Builders of packaging and assembly machines need a straight push-pull actuator that runs on the factory's compressed air. They lift, push and clamp guided loads with it, and replace worn units from any maker without redrilling the machine. The product is a double-acting pneumatic cylinder with a single rod, to ISO 15552, size 40 x 160.

It bolts on by either end face. The host has the air valve and a guide that carries all side load. The load must stop quietly at both ends, and a fitter must be able to adjust each stop from outside. The controller must be able to detect the end positions from outside the pressure space, at places that the fitter chooses. The air is filtered but carries no oil. About 12,000 are needed a year.

| Need | Target or limit |
|---|---|
| Bore and stroke | 40 mm, 160 mm |
| Force along the rod, both ways | 550 N at 6.3 bar |
| Supply | 1.5 to 10 bar |
| Load, lifted, lowered or pushed | 50 kg |
| Top speed | 1 m/s |
| Arrival to be stopped on a 6.3 bar supply, under 10 bar inside | 50 kg at 0.4 m/s; 7.5 kg at 1 m/s |
| Surroundings | -20 to +80 °C |
| Cross-section | 58 x 58 mm at most |
| Mass | 1.5 kg at most |
| Factory cost | 45 US dollars at most |

Interfaces fixed by the standard and the host:

| Place | Size |
|---|---|
| Length over the end faces | 265 mm |
| Each end face | Four M6 threads on a 38 mm square, screws 16 mm deep; 35 d11 register, 4 mm high |
| Rod end | M12 x 1.25, 24 mm long; shoulder 30 mm ahead of the face when retracted |
| Air connections | Two G1/4 |

# The design

## What the air and the load ask for

At 6.3 bar the 40 mm bore pushes with 0.63 × 1,257 mm² = 792 N. A 16 mm rod leaves 1,056 mm² in front of the piston, so it pulls with 665 N. The 550 N target takes 69% and 83% of these, and the rest covers friction and back pressure. The strength case is 10 bar: 1,257 N out and 1,056 N in.

Stopping is the harder case. With about 0.5 kg of moving parts, both arrivals in the brief carry 4.0 J. The supply keeps pushing while the load brakes, so the stop must absorb that work too.

## Holding two caps on a tube

| Choice | Taken | Alternative, and why it loses |
|---|---|---|
| Body | Round tube between two caps, four outside tie rods | An extruded profile with screws in its ends is smoother, but needs its own die and eight tapped holes |
| Stop | Air cushion over 20 mm, then a soft bumper | A bumper alone, with 1.5 mm of travel, would need 4 J / 0.0015 m + 792 N = 3.5 kN on average |
| Caps | Cast, then machined at the fits | Milling from bar turns about half of the block or more into chips |

The cost aim decides the body and the caps: plain tube and drawn rod are stock sections, and casting saves metal and cutting time.

The tie rods lie on the 38 mm mounting square, so one thread position serves twice. Each rod ends 17.5 mm below the end face in a long sleeve nut sunk in the cap. The host's 16 mm screw enters the same nut from outside. Lobes of 7 mm radius round the nuts make the section 52 mm square.

At 5 N m a nut pulls 5 / (0.2 × 0.006) = 4.2 kN. Four give 16.7 kN, far above the 1.26 kN that parts the caps. The barrel's wall is 2.5 mm: hoop stress is 1 × 40 / (2 × 2.5) = 8 MPa, and the clamp puts 16.7 kN / 222 mm² = 75 MPa on its chamfered ends.

## Stopping 50 kg on trapped air

An 18 mm sleeve ahead of the piston enters a lip seal in the cap for the last 20 mm and shuts the main exhaust. The trapped air acts on 1,256.6 - 254.5 = 1,002 mm². Held at 10 bar, it absorbs 1,002 N × 0.02 m = 20.0 J. The supply adds 792 × 0.02 = 15.8 J at the front, which leaves at most 4.2 J for the load. The rear has more in hand, as the pull is weaker.

The air leaves through a 2 mm bypass, past a conical needle and into the pocket under the port. Three turns of a screwdriver, from outside, lift the needle 1.5 mm. A staked retainer stops it from being screwed or blown out.

The seal floats 0.7 mm along its groove. Cushion pressure seats it; on reversal the incoming air lifts it and flows round it to the whole piston.

At the rear the piston nut is also the cushion sleeve, which saves a piece. No rod passes through that seal to centre it, so the nut has a longer taper, down to 14.5 mm.

The polyurethane bumper stands 1.5 mm proud of the spigot. Its six pads carry 1,257 N on 374 mm², or 3.4 MPa. The gaps between them let air spread over the piston.

## Rod, piston and guidance

An oil-filled bronze bush in the nose and an acetal ring on the piston guide the rod, as the air brings no oil. Fully out, their centres are 52.5 mm apart and the rod's tip is 214 mm from the bush's centre. One newton across the tip loads the bush with (214 + 52.5) / 52.5 = 5.1 N, so the host's guide is essential.

Buckling doesn't set the rod's diameter. Even as 483 mm of plain 16 mm rod, pinned at both ends, it holds π² × 205,000 × 3,217 / 483² = 28 kN.

The piston is two equal halves, so the closed guide and magnet seats are open when cut. The ferrite ring between them works switches outside the aluminium barrel. Two U-cups seal the bore, and an O-ring in each half stops air creeping along the rod's stub.

The rod's weakest section is the 8.2 mm relief behind the piston, 52.8 mm². The nut's 15 N m gives about 7.5 kN, or 142 MPa. The full pull adds at most 20 MPa.

## Materials and processes at 12,000 a year

| Piece | Material | Process and what it asks |
|---|---|---|
| Caps | Aluminium A356, as cast | Gravity die: 1° draft, blended lobes; machined and painted |
| Barrel | Aluminium 6063-T6 | Drawn tube, sawn, honed, anodised |
| Tie rods | Steel C45 | Drawn wire, threads rolled from a 5.4 mm shank |
| Sleeve nuts | Steel C10C | Cold-headed with the socket, then tapped |
| Piston rod | Hard-chromed C45 bar, listed as hardened shaft steel | Running surface stays as bought; ends turned |
| Piston halves, front sleeve | Aluminium 6061-T6 | Turned |
| Piston nut, needle retainers | Steel 11SMnPb30 | Turned; nut broached |
| Needles | Brass C360 | Turned, slotted, nickel plated |
| Bumpers | TPU | Moulded |

Pressure die casting is quicker, but gas and shrinkage pores in walls this thick could open into air passages once cut. A gravity die with a riser feeds them better.

Bush, seals, guide ring, magnet, O-rings, lock nut and port plugs are bought.

## Hoses and switches

There are no cables inside. Both G1/4 ports open on the same flat side, 15 mm from the end faces. They sit 5.5 mm off centre, which makes room for the needle beside them. The flat is milled square to the port so that a fitting's collar can seal.

The tightest main air path is the ring between the rod and the front cushion lip, 28.6 mm². At 1 m/s air passes it at 1,056 / 28.6 = 37 m/s.

## Building and servicing it

1. Press the bush into the front cap and snap in the rod seal.
2. Fit each cap's cushion seal, bumper, O-ring and needle, then stake the retainer.
3. Stack sleeve, O-rings, piston halves with their U-cups, magnet and guide ring on the rod; tighten the nut with locking adhesive.
4. Grease the seals and push the piston into the barrel.
5. Fit both caps, centre the tie rods between them and tighten the nuts crosswise on a flat plate.
6. Leak-test, set the cushions, then fit the lock nut and port plugs.

Undoing the tie rods opens the cylinder for new piston and cushion seals. The staked needles are not meant to come out; that is the price of a needle that can't be lost under pressure.

## Check against the brief

| Target | Verdict |
|---|---|
| Bore, stroke, standard interfaces | Met if the tie rods are centred at assembly: 40 and 160 mm, 265 mm over faces. A rod run fully into one nut ends 15.7 mm below the face, 0.3 mm short of the screw's depth. Its thread must be shortened from 10.5 to 10 mm, which stops it at 16.2 mm |
| 550 N both ways | Met without the regulator below, if friction and back pressure, still to be measured, take under 115 N of the pull: 792 N out, 665 N in |
| 1.5 to 10 bar | To be tested: starting friction at 1.5 bar, proof pressure. Above 8 bar the supply alone puts 1,257 mm² × 0.8 MPa × 0.02 m = 20.1 J into the front cushion, so its pressure passes 10 bar; that peak must be worked out and the body checked for it |
| 50 kg lifted or pushed | Met at 6.3 bar if the 550 N is: 490 N of weight against 665 N or more |
| 50 kg lowered, stopped from 0.4 m/s | Missed at 6.3 bar: (792 + 490) × 0.02 = 25.6 J exceeds 20.0 J. Lower it at 2 bar, where (251 + 490) × 0.02 + 4.0 = 18.8 J: before release, the port that drives the load down needs a pressure regulator with free return flow, proved by test. It adds cost, and at 2 bar it cuts the downward push to 251 N or less, under the 550 N asked. A longer cushion can't replace it, as 792 + 490 = 1,282 N exceeds the 1,002 N that the cushion holds at 10 bar. Still to be worked out: how full pressure can return once the load has stopped, or whether the buyer accepts the weaker push. The model has no regulator |
| 7.5 kg lowered, stopped from 1 m/s | Missed at 6.3 bar with the rod down: (792 + 74) × 0.02 + 4.0 = 21.3 J exceeds 20.0 J. Lower it at 5 bar, set on the same regulator and tested too: (628 + 74) × 0.02 + 4.0 = 18.0 J |
| Other arrivals | To be tested: 4.0 J against 4.2 J, if pressure holds at 10 bar throughout. It must first build up, so the outward push isn't shown: work out the rise, with friction, and if it passes 10 bar, push at 5 bar through such a regulator on the rear port, where 628 × 0.02 + 4.0 = 16.6 J |
| 1 m/s | To be tested |
| Outside position sensing | To be tested with the chosen switch, clamped anywhere along a tie rod; the clamp isn't in the model yet |
| -20 to +80 °C, no oil | To be tested on the seals. The caps' nut seats aren't yet cleared for 80 °C, as the last weak spot below explains |
| Cross-section | Met: 52 x 52 mm, 52.8 mm high with shipping plugs |
| Mass | To be tested: estimated 1.3 kg |
| Cost | Not costed: pieces and assembly must be priced against the 45 US dollars before release. Served by stock tube, castings, headed nuts and the nut that doubles as a sleeve |

Known weak spots:

- The lower lobes lie far from the riser. The die must be cooled on the underside, and the first castings must be sectioned there.
- The lobe wall outside a nut thins to about 1.1 mm just behind the mounting face's rounded edge, so the drilling fixture must locate on the lobes.
- The caps aren't heat-treated. A nut bears on its seat with 4.17 kN / 46.4 mm² = 90 MPa. An overtightened mounting screw can raise the tie to about 6.7 kN and the far seat to 144 MPa, which may dent it. The fitting instructions in the box must limit these screws to 5 N m. At 80 °C the aluminium outgrows the ties by about 0.15 mm, which puts about 130 MPa on the seats even at the right torque. Either the caps get a heat treatment, or a creep calculation must clear the seats.

design.py (build123d, millimetres) builds the pieces and their assembly, and ends with product, the parts list, where each made piece names the folder of its shop programs. Its other words: bodies: what moves as one, the first standing still; joins: how the copies of a body hold; joints: a tree, each at 0 in the pose drawn; holds_by: the pair that keeps a setting, or hand, or load; loose: taken away before the rest moves; stops: copies that meet at the end of a range; order: each copy with the way it comes from, and how far; show: about six seconds of the product at work; stands: false if it is held, hung or bolted down; mounted: what a wall, door or bench holds; set: formed after fitting; yearly: how many are made in a year; spec: the ratings, loads, sizes and flows of such a product; drives: what moves each axis; tools: tool points with their payload.

FILE: design.py
"""Double-acting pneumatic tie-rod cylinder, 40 mm bore, 160 mm stroke, cushioned at both ends."""
import math
from functools import cache

from build123d import *


# Cylinder
BORE = 40
STROKE = 160
BODY_L = 105 + STROKE  # ISO 15552, over the cap faces
ROD_OUT = 4
ROD_SPIN = 30
WORKING_BAR, MOST_BAR = 6.3, 10
WORKING_LOAD = 550  # newtons along the rod, 70% of the thrust
# Full load and top speed are separate limits: on a 6.3 bar supply a cushion takes 4 J within 10 bar, so 50 kg arrive at 0.4 m/s and 7.5 kg at 1 m/s.
PAYLOAD_KG, TOP_SPEED = 50, 1000

# Caps: z runs inward from the mounting face, the ports look along +y
# They are cast in a gravity die, as their walls are too thick for a pressure die
CAP_L = 33
CAP_D = 47  # body, lobes and blends are sized at the parting, on the barrel's side
LOBE_R = 7
BLEND_R = 3
CAP_DRAFT = 1
CAP_EDGE_R, CAP_INNER_R = 0.7, 1  # round the mounting face and the barrel's face
TIE_PITCH = 38  # ISO 15552 TG
CAP_TOP = TIE_PITCH / 2 + LOBE_R  # milled flat, so that a fitting's collar seals on it
TOP_RISE = 0.7  # makes up for the draft under the milled top, and leaves a faint edge along the upper lobes
TIE_HOLE_D, TIE_MOUTH_D = 6.4, 8
NUT_SEAT_D, NUT_SEAT_Z = 10.6, 26.2
REGISTER_D, REGISTER_L = 34.85, 4  # ISO 15552 B, 35 d11
NOSE_D, NOSE_L, NOSE_DRAFT = 31, 20, 2
NOSE_ROOT_R, NOSE_EDGE_R = 1.2, 0.8
SPIGOT_D, SPIGOT_L = 39.9, 8  # pilots in the honed bore on both sides of its O-ring
SPIGOT_END = CAP_L + SPIGOT_L
LEAD_IN = 0.5
BREAK = 0.3
BARREL_RING = (36, 2)  # O-ring bore and cord
BARREL_GROOVE_D, BARREL_GROOVE_W, BARREL_GROOVE_Z = 36.8, 2.65, 36.2
POCKET_D = 21  # takes the cushion sleeve
POCKET_Z, POCKET_FLOOR = 10, 4  # the pocket's floor in the front and the rear cap
CUSHION_GROOVE_D, CUSHION_GROOVE_W, CUSHION_GROOVE_Z = 26, 7, 29.5  # for an 18 x 26 x 7 cushion seal
BUMPER_MOUTH_D, BUMPER_GROOVE_D, BUMPER_GROOVE_W, BUMPER_GROOVE_Z = 32, 33, 1.6, 38.5
PEG_HOLE_D, PEG_HOLE_DEPTH = 2, 2  # opposite the bypass, clocks the bumper
ROD_SEAL_D, ROD_SEAL_DEPTH = 24, 11  # for a 16 x 24 rod seal with wiper
SEAL_FLOOR = ROD_SEAL_DEPTH - NOSE_L
SEAL_LEAD_L, SEAL_LEAD_ANGLE = 2.5, 25  # the mouth is wider than the seal's lip and bead
SEAL_GROOVE_D, SEAL_GROOVE_W, SEAL_GROOVE_Z = 26.2, 1.6, -16.5  # its square wall holds the rod seal's bead
RAMP_ANGLE = 30  # of the ramps that a seal crosses as it is fitted
BUSH_SEAT_D, BUSH_END = 20, 8  # H7, bored with the seal's housing; the bush goes in through the nose
ROD_HOLE_D = 18  # in the shoulder behind the bush

# Ports, G1/4 (ISO 228); x counts toward the port's side
PORT_X, PORT_Z = 5.5, 15
PORT_D, PORT_PITCH, PORT_CORE_D = 13.157, 1.337, 11.8
PORT_THREAD_Y, PORT_FLOOR_Y = 14, 11.8  # 12 of thread
PASSAGE_D = 7

# Cushion valves
NEEDLE_X, NEEDLE_Z = -8.5, 18
RETAINER_SEAT_D, RETAINER_Y = 8.5, 23.7
STAKE_BORE, STAKE_T, STAKE_PUNCH_D = 7.7, 0.5, 9.7  # the lip over the retainer
GLAND_D, GLAND_Y = 6, 18.6  # the needle's O-ring runs here
GLAND_LEAD_L = 0.9  # opens the gland to 7 for the 6.5 ring
NEEDLE_THREAD_D, NEEDLE_PITCH, NEEDLE_THREAD_Y = 4, 0.5, 12.8
CHAMBER_D, SEAT_Y = 3.5, 10
ORIFICE_D = 2
BYPASS_D, BYPASS_X, BYPASS_Y = 2, -9.2, 11.6
NEEDLE_TURNS, NEEDLE_OPEN = 3, 1.5  # turns from shut to the retainer, and as set
NEEDLE_LIFT = NEEDLE_TURNS * NEEDLE_PITCH

# Needle: z runs up from where its cone meets the seat
NEEDLE_CONE, NEEDLE_TIP_D, NEEDLE_SHANK_D = 20, 1, 2.8
NEEDLE_THREAD_Z, NEEDLE_RELIEF_D, NEEDLE_RELIEF_W = 3.6, 3.3, 1.3
NEEDLE_HEAD_D, NEEDLE_HEAD_L = 5.8, 3.2
NEEDLE_HEAD_TOP = RETAINER_Y - SEAT_Y - NEEDLE_LIFT
NEEDLE_HEAD_Z = NEEDLE_HEAD_TOP - NEEDLE_HEAD_L
NEEDLE_RING = (4.5, 1)
NEEDLE_GROOVE_D, NEEDLE_GROOVE_W = 4.5, 1.3
NEEDLE_GROOVE_Z = NEEDLE_HEAD_TOP - GLAND_LEAD_L - BREAK - NEEDLE_GROOVE_W  # stays under the lead-in with the needle wide open
NEEDLE_STEM_D, NEEDLE_TOP = 4.4, NEEDLE_HEAD_TOP + 2
SLOT_W, SLOT_DEPTH = 1, 1.2
SMALL_BREAK = 0.2
RETAINER_D, RETAINER_BORE, RETAINER_L = RETAINER_SEAT_D - 0.1, 4.8, 1.5  # the bore passes a 4 mm screwdriver

# Barrel, tie rods and sleeve nuts
BARREL_D = 45
BARREL_L = BODY_L - 2 * CAP_L
BARREL_LEAD_L, BARREL_LEAD_ANGLE = 1.5, 20
TIE_D, TIE_THREAD_D, TIE_THREAD_L = 5.4, 6, 10.5  # rolled M6; the thread is short, so that the rod can't run far into one nut
TIE_END_Z = 17.5  # leaves the mounting screws the 16 mm depth of ISO 15552
TIE_L = BODY_L - 2 * TIE_END_Z
SLEEVE_NUT_D, SLEEVE_NUT_L = 10.4, 26
SOCKET_AF, SOCKET_DEPTH = 6.1, 4  # for a 6 mm key; the M6 screw passes through it

# Piston rod: z runs inward from the shoulder behind the thread
ROD_D = 16  # f7 bar, bought chromed and polished
ROD_STAND = 30  # ISO 15552 WH
ROD_THREAD_D, ROD_PITCH, ROD_THREAD_L = 12, 1.25, 24  # ISO 15552 KK and A
ROD_RELIEF_D, RELIEF_W = 10.2, 2.65
ROD_FLATS_AF, ROD_FLATS_L = 13, 6.5  # each ends in a ramp for the seal's lips
ROD_LEAD_L, ROD_LEAD_ANGLE = 2, 20  # eases the rod through its seal
STUB_D, STUB_PILOT_L = 11.97, 4  # runs on past the piston to centre its nut
STUB_THREAD_D, STUB_THREAD_L = 10, 12  # M10 x 1.25
STUB_RELIEF_D, STUB_RELIEF_W, STUB_RELIEF_R = 8.2, 3, 1
LOCK_NUT_AF, LOCK_NUT_L, LOCK_NUT_GAP = 19, 6, 1  # DIN 439 B
BUSH_D, BUSH_BORE, BUSH_L = BUSH_SEAT_D + 0.05, 16.04, 16  # ISO 2795; pressed in, its bore is 16 H7, drawn with the f7 bar's play

# Piston: z runs outward from its middle
HALF_L = 10
PISTON_D, PISTON_BORE, PISTON_RIM_D = 39.2, 12, 37.6
MAGNET_D, MAGNET_BORE, MAGNET_L = 33, 25, 5
MAGNET_SEAT_D, MAGNET_HUB_D, MAGNET_SEAT_L = 33.4, 24.7, 2.6  # a groove in each half's inner face
WEAR_T, WEAR_L, WEAR_GAP = 1.5, 6, 1.5
WEAR_SEAT_D, WEAR_SEAT_L = 36.9, 3.1  # backs the ring's whole width and leaves it 0.1 of play in the bore
CUP_GROOVE_D, CUP_GROOVE_W, CUP_GROOVE_Z = 32, 3.5, 4.6  # for a 40 x 32 x 3.25 U-cup
STUB_RING = (12, 1.5)
STUB_GROOVE_D, STUB_GROOVE_L = 14.4, 2
SLEEVE_D, SLEEVE_L = 18, 30  # cushions the last 20 mm
SLEEVE_NOSE_D, SLEEVE_NOSE_L = 16, 2

# The piston nut is the rear cushion sleeve as well; its long nose finds the floating seal, which no rod centres at this end
PISTON_NUT_NOSE_D, PISTON_NUT_NOSE_L = 14.5, 4
PISTON_NUT_L = SLEEVE_L - SLEEVE_NOSE_L + PISTON_NUT_NOSE_L
PISTON_NUT_PILOT_L = STUB_PILOT_L + 1.5
KEY_AF, KEY_DEPTH = 10.1, 7  # for a 10 mm key
KEY_HOLE_D, KEY_HOLE_DEPTH = 10.3, 9

# Bumper, 90 Shore A: the thrust at 10 bar takes under a third of its travel
BUMPER_PROUD = 1.5
BUMPER_FLANGE_D, BUMPER_FLANGE_L, BUMPER_D, BUMPER_BORE = 32.9, 1.5, 31.8, 20
BUMPER_PADS, BUMPER_GAP, BUMPER_GAP_DEPTH = 6, 3, 1
BUMPER_L = SPIGOT_END + BUMPER_PROUD - BUMPER_GROOVE_Z
PEG_D, PEG_L = 1.9, 1.5
BYPASS_R = math.hypot(BYPASS_X, BYPASS_Y)

# Places along the rod
PISTON_Z = ROD_STAND + SPIGOT_END + BUMPER_PROUD + STROKE + HALF_L
STUB_Z = PISTON_Z - HALF_L - SLEEVE_L
STUB_END = PISTON_Z + HALF_L + STUB_PILOT_L
ROD_END = STUB_END + STUB_RELIEF_W + STUB_THREAD_L

# Bought seals and plugs
LIP_PRESS = 0.45  # how far a free lip stands into what it seals on
CUP_L = 3.25
CUSHION_SEAL_D, CUSHION_SEAL_L, CUSHION_STUD_L = 25, 5.4, 0.9  # floats 0.7 in its groove
PLUG_FLANGE_D, PLUG_FLANGE_L, PLUG_HOLLOW_D = 14.5, 0.8, 7
PLUG_L = 7

UP = (Align.CENTER, Align.CENTER, Align.MIN)
DOWN = (Align.CENTER, Align.CENTER, Align.MAX)


def slope(degrees):
    return math.tan(math.radians(degrees))


def section(*points):
    """Half section of a round piece, from (diameter, z) corners."""
    with BuildSketch(Plane.XZ) as half:
        with BuildLine():
            Polyline(*[(d / 2, z) for d, z in points], close=True)
        make_face()
    return half.sketch


def groove(d0, d1, z, width):
    """Half section of a groove between two diameters."""
    return section((d0, z), (d1, z), (d1, z + width), (d0, z + width))


def flare(d, length, degrees):
    """The diameter that a cone reaches from d over that length."""
    return d + 2 * length * slope(degrees)


def ramp_l(d0, d1):
    """Length of a seal's ramp between two diameters."""
    return (d1 - d0) / 2 / slope(RAMP_ANGLE)


def rims(part, d, z):
    """The circular edges of that diameter at that height."""
    return [e for e in part.edges().filter_by(GeomType.CIRCLE) if abs(2 * e.radius - d) < 0.01 and abs(e.arc_center.Z - z) < 0.01]


def top_plane(x, z, y=0):
    """A plane on a cap, square to its ports."""
    return Plane((x, y, z), x_dir=(1, 0, 0), z_dir=(0, 1, 0))


@cache
def cap_outline():
    """A round body with four blended lobes, flat between the upper two."""
    with BuildSketch() as outline:
        with Locations(Rotation(Z=90)):
            Circle(CAP_D / 2)
        with PolarLocations(-TIE_PITCH / math.sqrt(2), 2, start_angle=45, angular_range=180):
            Circle(LOBE_R)
        with Locations((0, (TIE_PITCH + TOP_RISE) / 2)):
            RectangleRounded(TIE_PITCH + 2 * LOBE_R, 2 * LOBE_R + TOP_RISE, LOBE_R)
        fillet([v for v in outline.vertices() if abs(math.hypot(v.X, v.Y) - CAP_D / 2) < 0.01], BLEND_R)
    return outline.sketch


@cache
def cap_block():
    """The drafted block that both caps are built on."""
    with BuildPart() as block:
        extrude(Plane.XY.offset(CAP_L) * cap_outline(), amount=CAP_L, dir=(0, 0, -1), taper=CAP_DRAFT)
        fillet(block.faces().sort_by(Axis.Z)[0].edges(), CAP_EDGE_R)
        fillet(block.faces().sort_by(Axis.Z)[-1].edges(), CAP_INNER_R)
    return block.part


def cap_body(side, staked):
    """All that the two caps share; side is the sign of x on which the port lies."""
    with BuildPart() as cap:
        add(cap_block())
        split(bisect_by=top_plane(0, 0, CAP_TOP), keep=Keep.BOTTOM)
        # Register for the mountings, and the spigot with its O-ring groove
        Cylinder(REGISTER_D / 2, REGISTER_L, align=DOWN)
        with Locations((0, 0, CAP_L)):
            Cylinder(SPIGOT_D / 2, SPIGOT_L, align=UP)
        chamfer(rims(cap, REGISTER_D, -REGISTER_L), LEAD_IN)
        chamfer(rims(cap, SPIGOT_D, SPIGOT_END), LEAD_IN)
        revolve(groove(BARREL_GROOVE_D, BORE, BARREL_GROOVE_Z, BARREL_GROOVE_W), Axis.Z, mode=Mode.SUBTRACT)
        # Cushion pocket, with the grooves for its seal and the bumper
        with Locations((0, 0, SPIGOT_END)):
            CounterBoreHole(POCKET_D / 2, BUMPER_MOUTH_D / 2, SPIGOT_END - BUMPER_GROOVE_Z, SPIGOT_END - POCKET_Z)
        revolve(groove(POCKET_D, CUSHION_GROOVE_D, CUSHION_GROOVE_Z, CUSHION_GROOVE_W), Axis.Z, mode=Mode.SUBTRACT)
        revolve(groove(POCKET_D, BUMPER_GROOVE_D, BUMPER_GROOVE_Z, BUMPER_GROOVE_W), Axis.Z, mode=Mode.SUBTRACT)
        chamfer(rims(cap, BUMPER_MOUTH_D, SPIGOT_END), BREAK)
        # Tie-rod holes, with seats for the sleeve nuts
        with GridLocations(TIE_PITCH, TIE_PITCH, 2, 2):
            Cylinder(TIE_HOLE_D / 2, CAP_L, align=UP, mode=Mode.SUBTRACT)
            Cylinder(NUT_SEAT_D / 2, NUT_SEAT_Z, align=UP, mode=Mode.SUBTRACT)
        chamfer(rims(cap, NUT_SEAT_D, 0), BREAK)
        chamfer(rims(cap, TIE_HOLE_D, CAP_L), (TIE_MOUTH_D - TIE_HOLE_D) / 2)
        # G1/4 port with its passage to the pocket
        for d, y in ((PORT_D, PORT_THREAD_Y), (PORT_CORE_D, PORT_FLOOR_Y), (PASSAGE_D, 0)):
            with Locations(top_plane(side * PORT_X, PORT_Z, y)):
                Cylinder(d / 2, CAP_TOP - y, align=UP, mode=Mode.SUBTRACT)
        with Locations(top_plane(side * PORT_X, PORT_Z, CAP_TOP)):
            Cone(PORT_D / 2, PORT_D / 2 + BREAK, BREAK, align=DOWN, mode=Mode.SUBTRACT)
        # Cushion valve: retainer seat, gland, thread, chamber and orifice
        for d, y in ((RETAINER_SEAT_D, RETAINER_Y), (GLAND_D, GLAND_Y), (NEEDLE_THREAD_D, NEEDLE_THREAD_Y), (CHAMBER_D, SEAT_Y), (ORIFICE_D, 0)):
            with Locations(top_plane(side * NEEDLE_X, NEEDLE_Z, y)):
                Cylinder(d / 2, CAP_TOP - y, align=UP, mode=Mode.SUBTRACT)
        with Locations(top_plane(side * NEEDLE_X, NEEDLE_Z, RETAINER_Y)):
            Cone(GLAND_D / 2, flare(GLAND_D, GLAND_LEAD_L, RAMP_ANGLE) / 2, GLAND_LEAD_L, align=DOWN, mode=Mode.SUBTRACT)
        # A punch sinks the seat's rim, which closes over the retainer
        if staked:
            with Locations(top_plane(side * NEEDLE_X, NEEDLE_Z, RETAINER_Y + RETAINER_L + STAKE_T)):
                Cylinder(STAKE_PUNCH_D / 2, STAKE_T, align=DOWN)
                Cylinder(STAKE_BORE / 2, STAKE_T, align=DOWN, mode=Mode.SUBTRACT)
                Cylinder(STAKE_PUNCH_D / 2, STAKE_T, align=UP, mode=Mode.SUBTRACT)
        # Bypass from the bumper's recess to the valve's chamber, and the hole for the bumper's peg
        with Locations((side * BYPASS_X, BYPASS_Y, BUMPER_GROOVE_Z)):
            Cylinder(BYPASS_D / 2, BUMPER_GROOVE_Z - NEEDLE_Z, align=DOWN, mode=Mode.SUBTRACT)
        with Locations((-side * BYPASS_X, -BYPASS_Y, BUMPER_GROOVE_Z)):
            Cylinder(PEG_HOLE_D / 2, PEG_HOLE_DEPTH, align=DOWN, mode=Mode.SUBTRACT)
    return cap.part


def nose_d(z):
    """Diameter of the drafted nose at z."""
    return NOSE_D + 2 * (z + REGISTER_L) * slope(NOSE_DRAFT)


def nose_bore():
    """The (diameter, z) corners of the nose's bore, from its mouth to the bush's shoulder."""
    return [(flare(ROD_SEAL_D, SEAL_LEAD_L, SEAL_LEAD_ANGLE), -NOSE_L), (ROD_SEAL_D, SEAL_LEAD_L - NOSE_L), (ROD_SEAL_D, SEAL_FLOOR),
            (flare(BUSH_SEAT_D, LEAD_IN, RAMP_ANGLE), SEAL_FLOOR), (BUSH_SEAT_D, SEAL_FLOOR + LEAD_IN), (BUSH_SEAT_D, BUSH_END)]


def make_front_cap(staked=True):
    with BuildPart() as cap:
        add(cap_body(-1, staked))
        with Locations((0, 0, -NOSE_L)):
            Cone(nose_d(-NOSE_L) / 2, NOSE_D / 2, NOSE_L - REGISTER_L, align=UP)
        fillet(rims(cap, NOSE_D, -REGISTER_L), NOSE_ROOT_R)
        fillet(rims(cap, nose_d(-NOSE_L), -NOSE_L), NOSE_EDGE_R)
        # The rod seal's lead-in and housing, then the bush seat and its shoulder
        revolve(section((0, -NOSE_L), *nose_bore(), (ROD_HOLE_D, BUSH_END), (ROD_HOLE_D, POCKET_Z), (0, POCKET_Z)), Axis.Z, mode=Mode.SUBTRACT)
        # Groove for the seal's bead; the sealing lip climbs out of it on a ramp
        root_end = SEAL_GROOVE_Z + SEAL_GROOVE_W
        revolve(section((ROD_SEAL_D, SEAL_GROOVE_Z), (SEAL_GROOVE_D, SEAL_GROOVE_Z), (SEAL_GROOVE_D, root_end),
                        (ROD_SEAL_D, root_end + ramp_l(ROD_SEAL_D, SEAL_GROOVE_D))), Axis.Z, mode=Mode.SUBTRACT)
    return cap.part


def make_rear_cap(staked=True):
    with BuildPart() as cap:
        add(cap_body(1, staked))
        # The pocket runs on to take the piston nut
        with Locations((0, 0, POCKET_FLOOR)):
            Cylinder(POCKET_D / 2, CAP_L / 2, align=UP, mode=Mode.SUBTRACT)
    return cap.part


def make_barrel():
    mouth = flare(BORE, BARREL_LEAD_L, BARREL_LEAD_ANGLE)
    with BuildPart() as barrel:
        revolve(section((mouth, 0), (BARREL_D, 0), (BARREL_D, BARREL_L), (mouth, BARREL_L), (BORE, BARREL_L - BARREL_LEAD_L), (BORE, BARREL_LEAD_L)), Axis.Z)
        chamfer(rims(barrel, BARREL_D, 0) + rims(barrel, BARREL_D, BARREL_L), BREAK)
    return barrel.part


def make_tie_rod():
    with BuildPart() as rod:
        Cylinder(TIE_D / 2, TIE_L, align=UP)
        with Locations((0, 0, 0), (0, 0, TIE_L - TIE_THREAD_L)):
            Cylinder(TIE_THREAD_D / 2, TIE_THREAD_L, align=UP)
        chamfer(rims(rod, TIE_THREAD_D, 0) + rims(rod, TIE_THREAD_D, TIE_L), LEAD_IN)
    return rod.part


def make_sleeve_nut():
    with BuildPart() as nut:
        Cylinder(SLEEVE_NUT_D / 2, SLEEVE_NUT_L, align=UP)
        chamfer(rims(nut, SLEEVE_NUT_D, 0), LEAD_IN)
        chamfer(rims(nut, SLEEVE_NUT_D, SLEEVE_NUT_L), SMALL_BREAK)
        Cylinder(TIE_THREAD_D / 2, SLEEVE_NUT_L, align=UP, mode=Mode.SUBTRACT)
        chamfer(rims(nut, TIE_THREAD_D, SLEEVE_NUT_L), SMALL_BREAK)
        with BuildSketch():
            RegularPolygon(SOCKET_AF / 2, 6, major_radius=False)
        extrude(amount=SOCKET_DEPTH, mode=Mode.SUBTRACT)
    return nut.part


def make_piston_rod():
    lead_d = ROD_D - 2 * ROD_LEAD_L * slope(ROD_LEAD_ANGLE)
    with BuildPart() as rod:
        revolve(section((0, -ROD_THREAD_L), (ROD_THREAD_D, -ROD_THREAD_L), (ROD_THREAD_D, 0), (lead_d, 0), (ROD_D, ROD_LEAD_L), (ROD_D, STUB_Z),
                        (STUB_D, STUB_Z), (STUB_D, STUB_END), (STUB_THREAD_D, STUB_END), (STUB_THREAD_D, ROD_END), (0, ROD_END)), Axis.Z)
        chamfer(rims(rod, ROD_THREAD_D, -ROD_THREAD_L) + rims(rod, STUB_THREAD_D, ROD_END), 1)
        chamfer(rims(rod, STUB_D, STUB_END), LEAD_IN)
        # Thread reliefs
        revolve(groove(ROD_RELIEF_D, ROD_THREAD_D, -RELIEF_W, RELIEF_W), Axis.Z, mode=Mode.SUBTRACT)
        with BuildSketch(Plane.XZ):
            with Locations((STUB_RELIEF_D / 2, STUB_END)):
                RectangleRounded(STUB_D, STUB_RELIEF_W, STUB_RELIEF_R, align=Align.MIN)
        revolve(axis=Axis.Z, mode=Mode.SUBTRACT)
        # Spanner flats, each with its ramp
        with BuildSketch(Plane.YZ):
            with BuildLine():
                Polyline((ROD_FLATS_AF / 2, 0), (ROD_D, 0), (ROD_D, ROD_FLATS_L + ramp_l(ROD_FLATS_AF, 2 * ROD_D)), (ROD_FLATS_AF / 2, ROD_FLATS_L), close=True)
            make_face()
            mirror(about=Plane.YZ)
        extrude(amount=ROD_D, both=True, mode=Mode.SUBTRACT)
    return rod.part


def make_piston_half():
    cup_end = CUP_GROOVE_Z + CUP_GROOVE_W
    with BuildPart() as half:
        # Seat for the wear ring, land, U-cup groove and rim
        revolve(section((PISTON_BORE, 0), (WEAR_SEAT_D, 0), (WEAR_SEAT_D, WEAR_SEAT_L), (PISTON_D, WEAR_SEAT_L), (PISTON_D, CUP_GROOVE_Z), (CUP_GROOVE_D, CUP_GROOVE_Z),
                        (CUP_GROOVE_D, cup_end), (PISTON_RIM_D, cup_end), (PISTON_RIM_D, HALF_L), (PISTON_BORE, HALF_L)), Axis.Z)
        with Locations((0, 0, HALF_L)):
            Hole(STUB_GROOVE_D / 2, STUB_GROOVE_L)
        # The magnet lies inside the wear ring's seat
        revolve(groove(MAGNET_HUB_D, MAGNET_SEAT_D, 0, MAGNET_SEAT_L), Axis.Z, mode=Mode.SUBTRACT)
        chamfer(rims(half, PISTON_RIM_D, HALF_L), 1)
        chamfer(rims(half, WEAR_SEAT_D, 0), SMALL_BREAK)
        chamfer(rims(half, MAGNET_HUB_D, 0) + rims(half, PISTON_BORE, 0) + rims(half, STUB_GROOVE_D, HALF_L), BREAK)
    return half.part


def make_cushion_sleeve():
    with BuildPart() as sleeve:
        revolve(section((PISTON_BORE, 0), (SLEEVE_D, 0), (SLEEVE_D, SLEEVE_L - SLEEVE_NOSE_L), (SLEEVE_NOSE_D, SLEEVE_L), (PISTON_BORE, SLEEVE_L)), Axis.Z)
        chamfer(rims(sleeve, PISTON_BORE, SLEEVE_L), LEAD_IN)
    return sleeve.part


def make_piston_nut():
    with BuildPart() as nut:
        # Pilot bore, thread, sealing diameter and entry taper
        revolve(section((PISTON_BORE, 0), (SLEEVE_D, 0), (SLEEVE_D, PISTON_NUT_L - PISTON_NUT_NOSE_L), (PISTON_NUT_NOSE_D, PISTON_NUT_L), (STUB_THREAD_D, PISTON_NUT_L),
                        (STUB_THREAD_D, PISTON_NUT_PILOT_L), (PISTON_BORE, PISTON_NUT_PILOT_L)), Axis.Z)
        chamfer(rims(nut, PISTON_BORE, 0), BREAK)
        # Hexagon socket, with room for the broach's chips under it
        with Locations((0, 0, PISTON_NUT_L)):
            CounterSinkHole(KEY_HOLE_D / 2, KEY_HOLE_D / 2 + LEAD_IN, KEY_HOLE_DEPTH, counter_sink_angle=90)
        with BuildSketch(Plane.XY.offset(PISTON_NUT_L)):
            RegularPolygon(KEY_AF / 2, 6, major_radius=False)
        extrude(amount=-KEY_DEPTH, mode=Mode.SUBTRACT)
    return nut.part


def make_wear_ring():
    with BuildPart() as ring:
        with BuildSketch():
            Circle(WEAR_SEAT_D / 2 + WEAR_T)
            Circle(WEAR_SEAT_D / 2, mode=Mode.SUBTRACT)
            with Locations((WEAR_SEAT_D / 2, 0)):
                Rectangle(WEAR_SEAT_D / 2, WEAR_GAP, mode=Mode.SUBTRACT)
        extrude(amount=WEAR_L / 2, both=True)
    return ring.part


def make_rod_bush():
    with BuildPart() as bush:
        Cylinder(BUSH_D / 2, BUSH_L, align=UP)
        Cylinder(BUSH_BORE / 2, BUSH_L, align=UP, mode=Mode.SUBTRACT)
        chamfer(bush.edges().filter_by(GeomType.CIRCLE), BREAK)
    return bush.part


def make_bumper():
    with BuildPart() as bumper:
        Cylinder(BUMPER_FLANGE_D / 2, BUMPER_FLANGE_L, align=UP)
        Cylinder(BUMPER_D / 2, BUMPER_L, align=UP)
        Cylinder(BUMPER_BORE / 2, BUMPER_L, align=UP, mode=Mode.SUBTRACT)
        # Gaps between the pads let the air spread over the piston
        with BuildSketch(Plane.XY.offset(BUMPER_L)):
            with PolarLocations(BUMPER_D / 2, BUMPER_PADS):
                Rectangle(BUMPER_BORE, BUMPER_GAP)
        extrude(amount=-BUMPER_GAP_DEPTH, mode=Mode.SUBTRACT)
        # One gap is notched through over the bypass, and a peg opposite keeps it there
        with BuildSketch():
            SlotCenterPoint((BUMPER_D / 2 + BUMPER_GAP, 0), (BYPASS_R, 0), BUMPER_GAP)
        extrude(amount=BUMPER_L, mode=Mode.SUBTRACT)
        with Locations((-BYPASS_R, 0, 0)):
            Cylinder(PEG_D / 2, PEG_L, align=DOWN)
        chamfer(rims(bumper, PEG_D, -PEG_L), BREAK)
    return bumper.part


def cone_z(d):
    """Where the needle's cone has that diameter."""
    return (d - ORIFICE_D) / 2 / slope(NEEDLE_CONE)


def make_cushion_needle():
    with BuildPart() as needle:
        revolve(section((0, cone_z(NEEDLE_TIP_D)), (NEEDLE_TIP_D, cone_z(NEEDLE_TIP_D)), (NEEDLE_SHANK_D, cone_z(NEEDLE_SHANK_D)), (NEEDLE_SHANK_D, NEEDLE_THREAD_Z),
                        (NEEDLE_THREAD_D, NEEDLE_THREAD_Z), (NEEDLE_THREAD_D, NEEDLE_HEAD_Z), (NEEDLE_HEAD_D, NEEDLE_HEAD_Z), (NEEDLE_HEAD_D, NEEDLE_HEAD_TOP),
                        (NEEDLE_STEM_D, NEEDLE_HEAD_TOP), (NEEDLE_STEM_D, NEEDLE_TOP), (0, NEEDLE_TOP)), Axis.Z)
        chamfer(rims(needle, NEEDLE_THREAD_D, NEEDLE_THREAD_Z), BREAK)
        chamfer(rims(needle, NEEDLE_HEAD_D, NEEDLE_HEAD_Z), SMALL_BREAK)
        revolve(groove(NEEDLE_RELIEF_D, NEEDLE_THREAD_D, NEEDLE_HEAD_Z - NEEDLE_RELIEF_W, NEEDLE_RELIEF_W), Axis.Z, mode=Mode.SUBTRACT)
        revolve(groove(NEEDLE_GROOVE_D, NEEDLE_HEAD_D, NEEDLE_GROOVE_Z, NEEDLE_GROOVE_W), Axis.Z, mode=Mode.SUBTRACT)
        with Locations((0, 0, NEEDLE_TOP)):
            Box(NEEDLE_HEAD_D, SLOT_W, SLOT_DEPTH, align=DOWN, mode=Mode.SUBTRACT)
    return needle.part


def make_needle_retainer():
    with BuildPart() as retainer:
        Cylinder(RETAINER_D / 2, RETAINER_L, align=UP)
        Cylinder(RETAINER_BORE / 2, RETAINER_L, align=UP, mode=Mode.SUBTRACT)
        chamfer(rims(retainer, RETAINER_D, 0), SMALL_BREAK)
    return retainer.part


def hex_nut(flats, length, thread):
    corners = flats / math.cos(math.radians(30))
    drop = (corners - flats) / 2 * slope(30)
    with BuildPart() as nut:
        with BuildSketch():
            RegularPolygon(flats / 2, 6, major_radius=False)
            Circle(thread / 2, mode=Mode.SUBTRACT)
        extrude(amount=length)
        revolve(section((0, 0), (flats - 1, 0), (corners + 1, drop + slope(30)), (corners + 1, length - drop - slope(30)), (flats - 1, length), (0, length)), Axis.Z, mode=Mode.INTERSECT)
    return nut.part


def plain_ring(outside, bore, length):
    with BuildPart() as ring:
        Cylinder(outside / 2, length, align=UP)
        Cylinder(bore / 2, length, align=UP, mode=Mode.SUBTRACT)
    return ring.part


def o_ring(bore, cord):
    with BuildPart() as ring:
        Torus((bore + cord) / 2, cord / 2)
    return ring.part


def make_lock_nut():
    return hex_nut(LOCK_NUT_AF, LOCK_NUT_L, ROD_THREAD_D)


def make_magnet():
    return plain_ring(MAGNET_D, MAGNET_BORE, MAGNET_L)


def make_barrel_o_ring():
    return o_ring(*BARREL_RING)


def make_piston_o_ring():
    return o_ring(*STUB_RING)


def make_needle_o_ring():
    return o_ring(*NEEDLE_RING)


def make_piston_seal():
    """U-cup with its heel on z = 0 and its lips toward +z."""
    inner, outer = CUP_GROOVE_D, BORE
    with BuildPart() as cup:
        revolve(section((inner, 0), (outer - 1, 0), (outer - 1, 1.2), (outer + 2 * LIP_PRESS, CUP_L - 0.7), (outer + 2 * LIP_PRESS, CUP_L - 0.3), (outer - 1, CUP_L),
                        (outer - 3.4, 1.5), (inner + 3.4, 1.5), (inner + 2.2, CUP_L), (inner - 2 * LIP_PRESS, CUP_L)), Axis.Z)
    return cup.part


def make_rod_seal():
    """Wiper lip outward, sealing lips inward, and a ramped bead that snaps into the nose; z = 0 is the nose's face."""
    lip, clear, outer = ROD_D - 2 * LIP_PRESS, ROD_D + 1, ROD_SEAL_D
    bead_d, bead, end = SEAL_GROOVE_D - 0.2, NOSE_L + SEAL_GROOVE_Z, ROD_SEAL_DEPTH - BREAK
    with BuildPart() as seal:
        revolve(section((lip, 0.6), (clear + 0.6, 0.6), (clear + 3, 2.6), (outer - 2.6, 2.6), (outer - 2, 1), (outer, 1), (outer, bead), (bead_d, bead),
                        (bead_d, bead + SEAL_GROOVE_W), (outer, bead + SEAL_GROOVE_W + ramp_l(outer, bead_d)), (outer, 7.5), (outer + 2 * LIP_PRESS, end - 1.2),
                        (outer + 2 * LIP_PRESS, end - 0.6), (outer - 0.2, end), (outer - 1.8, end), (outer - 3, 7.5), (clear + 2, 7.5), (clear + 0.6, 10),
                        (lip, 10), (lip, 9.4), (clear, 6), (clear, 3.5)), Axis.Z)
    return seal.part


def make_cushion_seal():
    """Floats in its groove: cushion pressure seats its face on z = 0, supply air lifts it onto its studs and flows round it."""
    lip, outer = SLEEVE_D - 2 * LIP_PRESS, CUSHION_SEAL_D
    with BuildPart() as seal:
        revolve(section((SLEEVE_D + 2, 0), (outer, 0), (outer, CUSHION_SEAL_L), (outer - 3.6, CUSHION_SEAL_L), (outer - 4, 2.5), (SLEEVE_D + 1, CUSHION_SEAL_L),
                        (lip, CUSHION_SEAL_L - 0.4), (lip, CUSHION_SEAL_L - 1.4)), Axis.Z)
        with BuildSketch(Plane.XY.offset(CUSHION_SEAL_L)):
            with PolarLocations(outer / 2 - 0.9, 6):
                Rectangle(1.4, 3)
        extrude(amount=CUSHION_STUD_L)
    return seal.part


def make_port_plug():
    """Push-in shipping plug, whose soft shank sticks in the port's thread; its flange lies on z = 0."""
    with BuildPart() as plug:
        revolve(section((0, -PLUG_L), (PORT_CORE_D - 1, -PLUG_L), (PORT_D, -PLUG_L / 2), (PORT_D, 0), (PLUG_FLANGE_D, 0), (PLUG_FLANGE_D, PLUG_FLANGE_L),
                        (PLUG_HOLLOW_D, PLUG_FLANGE_L), (PLUG_HOLLOW_D, 1 - PLUG_L), (0, 1 - PLUG_L)), Axis.Z)
        fillet(rims(plug, PLUG_FLANGE_D, PLUG_FLANGE_L) + rims(plug, PLUG_HOLLOW_D, PLUG_FLANGE_L), BREAK)
    return plug.part

# The cylinder lies along y on its lower lobes, front face at y = 0, ports up and toward +x
AXIS_Z = CAP_TOP
FRONT = Location(Plane((0, 0, AXIS_Z), x_dir=(-1, 0, 0), z_dir=(0, 1, 0)))
REAR = Location(Plane((0, BODY_L, AXIS_Z), x_dir=(1, 0, 0), z_dir=(0, -1, 0)))
ENDS = (FRONT, REAR)
ROD_Y = -ROD_STAND - ROD_OUT
ROD = FRONT * Location((0, 0, ROD_Y), (0, 0, 90 - ROD_SPIN))
BUMPERS = [end * Location((0, 0, BUMPER_GROOVE_Z), (0, 0, math.degrees(math.atan2(BYPASS_Y, side * BYPASS_X)))) for end, side in zip(ENDS, (-1, 1))]
HALVES = (ROD * Location((0, 0, PISTON_Z), (180, 0, 0)), ROD * Location((0, 0, PISTON_Z)))
CORNERS = [Location((x * TIE_PITCH / 2, y * TIE_PITCH / 2, 0)) for x in (-1, 1) for y in (-1, 1)]
PORTS = [Vector(PORT_X, y, AXIS_Z) for y in (PORT_Z, BODY_L - PORT_Z)]
VALVES = [Vector(NEEDLE_X, y, AXIS_Z) for y in (NEEDLE_Z, BODY_L - NEEDLE_Z)]
NEEDLES = [Location(at + (0, 0, SEAT_Y + NEEDLE_OPEN * NEEDLE_PITCH), (0, 0, 45)) for at in VALVES]

if __name__ == "__main__":
    tie_rod, sleeve_nut, piston_half = make_tie_rod(), make_sleeve_nut(), make_piston_half()
    bumper, needle, retainer, plug = make_bumper(), make_cushion_needle(), make_needle_retainer(), make_port_plug()
    piston_seal, cushion_seal = make_piston_seal(), make_cushion_seal()
    barrel_ring, stub_ring, needle_ring = make_barrel_o_ring(), make_piston_o_ring(), make_needle_o_ring()
    assembly = Compound(children=[
        FRONT * make_front_cap(),  # Front cap-1
        REAR * make_rear_cap(),  # Rear cap-1
        FRONT * Location((0, 0, CAP_L)) * make_barrel(),  # Barrel-1
        *[FRONT * corner * Location((0, 0, TIE_END_Z)) * tie_rod for corner in CORNERS],  # Tie rod
        *[end * corner * Location((0, 0, NUT_SEAT_Z - SLEEVE_NUT_L)) * sleeve_nut for end in ENDS for corner in CORNERS],  # Sleeve nut
        FRONT * Location((0, 0, BUSH_END - BUSH_L)) * make_rod_bush(),  # Rod bush-1
        FRONT * Location((0, 0, -NOSE_L)) * make_rod_seal(),  # Rod seal-1
        *[end * Location((0, 0, CUSHION_GROOVE_Z)) * cushion_seal for end in ENDS],  # Cushion seal
        *[at * bumper for at in BUMPERS],  # Bumper
        *[end * Location((0, 0, BARREL_GROOVE_Z + BARREL_GROOVE_W / 2)) * barrel_ring for end in ENDS],  # Barrel O-ring
        *[at * needle for at in NEEDLES],  # Cushion needle
        *[at * Location((0, 0, NEEDLE_GROOVE_Z + NEEDLE_GROOVE_W / 2)) * needle_ring for at in NEEDLES],  # Needle O-ring
        *[Location(at + (0, 0, RETAINER_Y)) * retainer for at in VALVES],  # Needle retainer
        *[Location(at + (0, 0, CAP_TOP)) * plug for at in PORTS],  # Port plug
        ROD * make_piston_rod(),  # Piston rod-1
        ROD * Location((0, 0, -LOCK_NUT_GAP - LOCK_NUT_L)) * make_lock_nut(),  # Lock nut-1
        *[half * piston_half for half in HALVES],  # Piston half
        HALVES[0] * Location((0, 0, HALF_L)) * make_cushion_sleeve(),  # Cushion sleeve-1
        *[half * Location((0, 0, CUP_GROOVE_Z)) * piston_seal for half in HALVES],  # Piston seal
        *[half * Location((0, 0, HALF_L - STUB_GROOVE_L / 2)) * stub_ring for half in HALVES],  # Piston O-ring
        ROD * Location((0, 0, PISTON_Z - MAGNET_L / 2)) * make_magnet(),  # Magnet-1
        ROD * Location((0, 0, PISTON_Z)) * make_wear_ring(),  # Wear ring-1
        HALVES[1] * Location((0, 0, HALF_L)) * make_piston_nut(),  # Piston nut-1
    ])


def copies(name, first, last):
    return [f"{name}-{n}" for n in range(first, last + 1)]


def thread(male, d, pitch, start, end):
    return {"male": male, "d": d, "pitch": pitch, "from": list(start), "to": list(end)}


def cap_threads(side):
    return [thread(False, NEEDLE_THREAD_D, NEEDLE_PITCH, (side * NEEDLE_X, GLAND_Y, NEEDLE_Z), (side * NEEDLE_X, NEEDLE_THREAD_Y, NEEDLE_Z)),
            thread(False, PORT_D, PORT_PITCH, (side * PORT_X, CAP_TOP, PORT_Z), (side * PORT_X, PORT_THREAD_Y, PORT_Z))]


def push(bar):
    """Thrust in newtons."""
    return round(bar / 10 * math.pi * BORE ** 2 / 4)


def put(names, way, travel):
    return {"put": [names] if isinstance(names, str) else names, "from": way, "travel": travel}


AHEAD, BEHIND, ABOVE = [0, -1, 0], [0, 1, 0], [0, 0, 1]
ROD_TIP = [0, ROD_Y - ROD_THREAD_L, AXIS_Z]
RETRACTED, EXTENDED = -ROD_OUT, STROKE - ROD_OUT
SHUT, WIDE = -360 * NEEDLE_OPEN, 360 * (NEEDLE_TURNS - NEEDLE_OPEN)


def cap_steps(n, inward):
    """Seals, bumper and cushion valve of one cap, which is then staked over the retainer."""
    return [put(f"Cushion seal-{n}", inward, 20), put(f"Bumper-{n}", inward, 10), put(f"Barrel O-ring-{n}", inward, 10),
            {"group": f"needle {n}", "steps": [{"put": [f"Cushion needle-{n}"]}, put(f"Needle O-ring-{n}", ABOVE, 10)]},
            put(f"@needle {n}", ABOVE, 25), put(f"Needle retainer-{n}", ABOVE, 10)]


def half_steps(n, outward):
    return {"group": f"half {n}", "steps": [{"put": [f"Piston half-{n}"]}, put(f"Piston seal-{n}", outward, 12)]}


# Supply: compressed air at 1.5 to 10 bar from the host's 5/2 valve, through the two G1/4 ports. The cylinder has no electrics.
product = {
    "name": "Pneumatic tie-rod cylinder 40 x 160",
    "yearly": 12000,
    "pieces": {
        # The caps are used as cast, with no heat treatment; each sleeve nut bears on its seat with 90 MPa
        "Front cap": {"folder": "front_cap", "material": "aluminium A356", "finish": "#b9babb paint", "set": True, "threads": cap_threads(-1)},
        "Rear cap": {"folder": "rear_cap", "material": "aluminium A356", "finish": "#b9babb paint", "set": True, "threads": cap_threads(1)},
        "Barrel": {"folder": "barrel", "material": "aluminium 6063-T6", "finish": "anodised aluminium"},
        "Tie rod": {"folder": "tie_rod", "material": "steel C45", "finish": "zinc steel",
                    "threads": [thread(True, TIE_THREAD_D, 1, (0, 0, z), (0, 0, z + TIE_THREAD_L)) for z in (0, TIE_L - TIE_THREAD_L)]},
        "Sleeve nut": {"folder": "sleeve_nut", "material": "cold-heading steel C10C", "finish": "black zinc",
                       "threads": [thread(False, TIE_THREAD_D, 1, (0, 0, SOCKET_DEPTH), (0, 0, SLEEVE_NUT_L))]},
        "Piston rod": {"folder": "piston_rod", "material": "hardened shaft steel", "finish": "chrome",
                       "threads": [thread(True, ROD_THREAD_D, ROD_PITCH, (0, 0, -ROD_THREAD_L), (0, 0, -RELIEF_W)),
                                   thread(True, STUB_THREAD_D, ROD_PITCH, (0, 0, STUB_END + STUB_RELIEF_W), (0, 0, ROD_END))]},
        "Piston half": {"folder": "piston_half", "material": "aluminium 6061-T6", "finish": "aluminium"},
        "Cushion sleeve": {"folder": "cushion_sleeve", "material": "aluminium 6061-T6", "finish": "aluminium"},
        "Piston nut": {"folder": "piston_nut", "material": "free-cutting steel 11SMnPb30", "finish": "zinc steel",
                       "threads": [thread(False, STUB_THREAD_D, ROD_PITCH, (0, 0, PISTON_NUT_PILOT_L), (0, 0, PISTON_NUT_L - KEY_HOLE_DEPTH))]},
        "Bumper": {"folder": "bumper", "material": "TPU", "finish": "#8c2f28 plastic"},
        "Cushion needle": {"folder": "cushion_needle", "material": "brass C360", "finish": "nickel",
                           "threads": [thread(True, NEEDLE_THREAD_D, NEEDLE_PITCH, (0, 0, NEEDLE_THREAD_Z), (0, 0, NEEDLE_HEAD_Z - NEEDLE_RELIEF_W))]},
        "Needle retainer": {"folder": "needle_retainer", "material": "free-cutting steel 11SMnPb30", "finish": "blackened steel"},
        "Rod bush": {"bought": "oil-filled sintered bronze bush ISO 2795 16 x 20 x 16", "material": "sintered bronze", "finish": "bronze", "grams": 12},
        "Wear ring": {"bought": "split acetal piston guide ring 40 x 37 x 6", "material": "acetal (POM)", "finish": "dark grey plastic", "grams": 1.5},
        "Rod seal": {"bought": "polyurethane rod seal with wiper and retaining bead 16 x 24 x 10.7", "material": "TPU", "finish": "black rubber", "grams": 2.4},
        "Piston seal": {"bought": "polyurethane U-cup piston seal 40 x 32 x 3.25", "material": "TPU", "finish": "#1f7a68 plastic", "grams": 1.4},
        "Cushion seal": {"bought": "polyurethane cushion seal for an 18 x 26 x 7 groove", "material": "TPU", "finish": "#1f7a68 plastic", "grams": 1.4},
        "Barrel O-ring": {"bought": "ORING 36x2", "material": "rubber NBR"},
        "Piston O-ring": {"bought": "ORING 12x1.5", "material": "rubber NBR"},
        "Needle O-ring": {"bought": "ORING 4.5x1", "material": "rubber NBR"},
        "Magnet": {"bought": "bonded ferrite ring magnet 33 x 25 x 5, axially magnetised", "material": "ferrite", "finish": "dark grey plastic", "grams": 6.7},
        "Lock nut": {"bought": "thin nut DIN 439 B M12 x 1.25", "material": "mild steel S235", "finish": "zinc steel", "grams": 10,
                     "threads": [thread(False, ROD_THREAD_D, ROD_PITCH, (0, 0, 0), (0, 0, LOCK_NUT_L))]},
        "Port plug": {"bought": "push-in protective plug for G1/4", "material": "LDPE", "finish": "#bfc0c1 plastic", "grams": 0.6},
    },
    "bodies": {
        "cylinder": ["Barrel-1", "Front cap-1", "Rear cap-1"],
        "rod": ["Piston rod-1", "Lock nut-1", "Magnet-1", "Wear ring-1", "Cushion sleeve-1", "Piston nut-1",
                *[copy for name in ("Piston half", "Piston seal", "Piston O-ring") for copy in copies(name, 1, 2)]],
        "front needle": ["Cushion needle-1", "Needle O-ring-1"],
        "rear needle": ["Cushion needle-2", "Needle O-ring-2"],
        "front plug": ["Port plug-1"],
        "rear plug": ["Port plug-2"],
    },
    "joins": [
        ["Rod bush-1", "Front cap-1", "press"], ["Rod seal-1", "Front cap-1", "snap"],
        ["Bumper-1", "Front cap-1", "snap"], ["Bumper-2", "Rear cap-1", "snap"],
        ["Front cap-1", "Needle retainer-1", "stake"], ["Rear cap-1", "Needle retainer-2", "stake"],
        ["Piston nut-1", "Piston rod-1", "glue"],  # the thread carries the load, and the adhesive only locks it
    ],
    "joints": [
        {"name": "rod", "type": "turn-slide", "on": "cylinder", "moves": "rod", "at": [0, 0, AXIS_Z], "axis": AHEAD,
         "range": {"slide": [RETRACTED, EXTENDED]}},  # the rod spins freely
        *[{"name": f"{end} needle", "type": "screw", "on": "cylinder", "moves": f"{end} needle", "at": list(at + (0, 0, GLAND_Y)), "axis": ABOVE,
           "pitch": NEEDLE_PITCH, "range": [SHUT, WIDE], "holds_by": [f"Needle O-ring-{n}", f"{end.title()} cap-1"]}
          for n, end, at in zip((1, 2), ("front", "rear"), VALVES)],
        *[{"name": f"{end} plug", "type": "slide", "on": "cylinder", "moves": f"{end} plug", "at": list(at + (0, 0, CAP_TOP)), "axis": ABOVE,
           "range": [0, 25], "loose": True} for end, at in zip(("front", "rear"), PORTS)],
    ],
    "stops": [
        {"joint": "rod.slide", "at": RETRACTED, "between": ["Piston half-2", "Bumper-2"]},
        {"joint": "rod.slide", "at": EXTENDED, "between": ["Piston half-1", "Bumper-1"]},
        *[stop for n, end in ((1, "front"), (2, "rear")) for stop in (
            {"joint": f"{end} needle", "at": SHUT, "between": [f"Cushion needle-{n}", f"{end.title()} cap-1"]},
            {"joint": f"{end} needle", "at": WIDE, "between": [f"Cushion needle-{n}", f"Needle retainer-{n}"]})],
    ],
    # Air between barrel and piston is the drive. The forces are outward, at 6.3 and 10 bar; inward they are 16% less
    "drives": [{"joint": "rod.slide", "by": ["Barrel-1", "Piston half-1"], "rated": push(WORKING_BAR), "peak": push(MOST_BAR), "speed": TOP_SPEED, "brake": False}],  # 4 J at most into each cushion
    "tools": [{"on": "Piston rod-1", "at": ROD_TIP, "payload_kg": PAYLOAD_KG}],  # lifted or pushed along the rod only; a load across it needs an outside guide
    "order": [
        {"put": ["Barrel-1"]},
        half_steps(1, AHEAD),
        half_steps(2, BEHIND),
        {"group": "piston", "steps": [
            {"put": ["Piston rod-1"]}, put("Cushion sleeve-1", BEHIND, 80), put("Piston O-ring-1", BEHIND, 50), put("@half 1", BEHIND, 50),
            put("Magnet-1", BEHIND, 45), put("Wear ring-1", BEHIND, 45), put("@half 2", BEHIND, 40), put("Piston O-ring-2", BEHIND, 30),
            put("Piston nut-1", BEHIND, 30)]},  # 15 N m
        put("@piston", BEHIND, 300),
        {"group": "front end", "steps": [{"put": ["Front cap-1"]}, put("Rod bush-1", AHEAD, 35), put("Rod seal-1", AHEAD, 20), *cap_steps(1, BEHIND)]},
        put("@front end", AHEAD, 110),
        {"group": "rear end", "steps": [{"put": ["Rear cap-1"]}, *cap_steps(2, AHEAD)]},
        put("@rear end", BEHIND, 45),
        *[step for n in range(1, 5) for step in (
            {"group": f"tie {n}", "steps": [{"put": [f"Tie rod-{n}"]}, put(f"Sleeve nut-{n}", AHEAD, 20)]}, put(f"@tie {n}", AHEAD, 280))],
        put(copies("Sleeve nut", 5, 8), BEHIND, 35),  # crosswise to 5 N m
        put("Lock nut-1", AHEAD, 30),
        put(copies("Port plug", 1, 2), ABOVE, 15),
    ],
    "show": [
        {"move": {"front plug": 25, "rear plug": 25}, "seconds": 0.6},
        {"move": {"front needle": -180, "rear needle": -180}, "seconds": 0.6},
        {"move": {"rod.slide": EXTENDED - 20}, "seconds": 0.8},
        {"move": {"rod.slide": EXTENDED}, "seconds": 0.5},
        {"move": {"rod.turn": 90}, "seconds": 0.6},
        {"move": {"rod.slide": RETRACTED + 20}, "seconds": 0.8},
        {"move": {"rod.slide": RETRACTED}, "seconds": 0.5},
        {"move": {"rod.slide": EXTENDED}, "seconds": 0.9},
        {"move": {"rod.slide": 0, "rod.turn": 0}, "seconds": 0.9},
    ],
    "spec": {
        "size": [2 * CAP_TOP, BODY_L + REGISTER_L - ROD_TIP[1], 2 * CAP_TOP + PLUG_FLANGE_L],
        "grams": 1300,
        "mates": [["Front cap-1", "G1/4"], ["Rear cap-1", "G1/4"], ["Piston rod-1", "M12x1.25"], ["Sleeve nut-1", "M6"], ["Front cap-1", f"holes {TIE_PITCH}"]],
        "work": [{"drive": "rod.slide", "by": "fluid", "out": "rod.slide", "travel": STROKE, "newtons": WORKING_LOAD, "rated": push(WORKING_BAR)}],
        "loads": [{"in": "Barrel-1", "bar": MOST_BAR}, {"joint": "rod.slide", "newtons": push(MOST_BAR)}],
        # The narrowest place is the ring between the rod and the cushion seal's lip; the bore is a round hole of rather less area
        # Shut means the needle closed with the sleeve in its seal, and holds only for air that leaves the barrel
        "flows": [
            {"of": "air", "bar": MOST_BAR, "in": list(PORTS[0] + (0, 0, PORT_THREAD_Y)), "out": [0, SPIGOT_END + 2, AXIS_Z - BORE / 2 + 4],
             "open": {"rod.slide": STROKE / 2}, "shut": {"rod.slide": EXTENDED - 5, "front needle": SHUT}, "bore": 5},
            {"of": "air", "bar": MOST_BAR, "in": list(PORTS[1] + (0, 0, PORT_THREAD_Y)), "out": [0, BODY_L - SPIGOT_END - 2, AXIS_Z - BORE / 2 + 4],
             "open": {"rod.slide": STROKE / 2}, "shut": {"rod.slide": RETRACTED + 5, "rear needle": SHUT}, "bore": 5},
        ],
    },
    "stands": False,
    "mounted": ["Front cap-1"],  # its face lies on the host, whose four M6 screws go into the front sleeve nuts at 5 N m
}
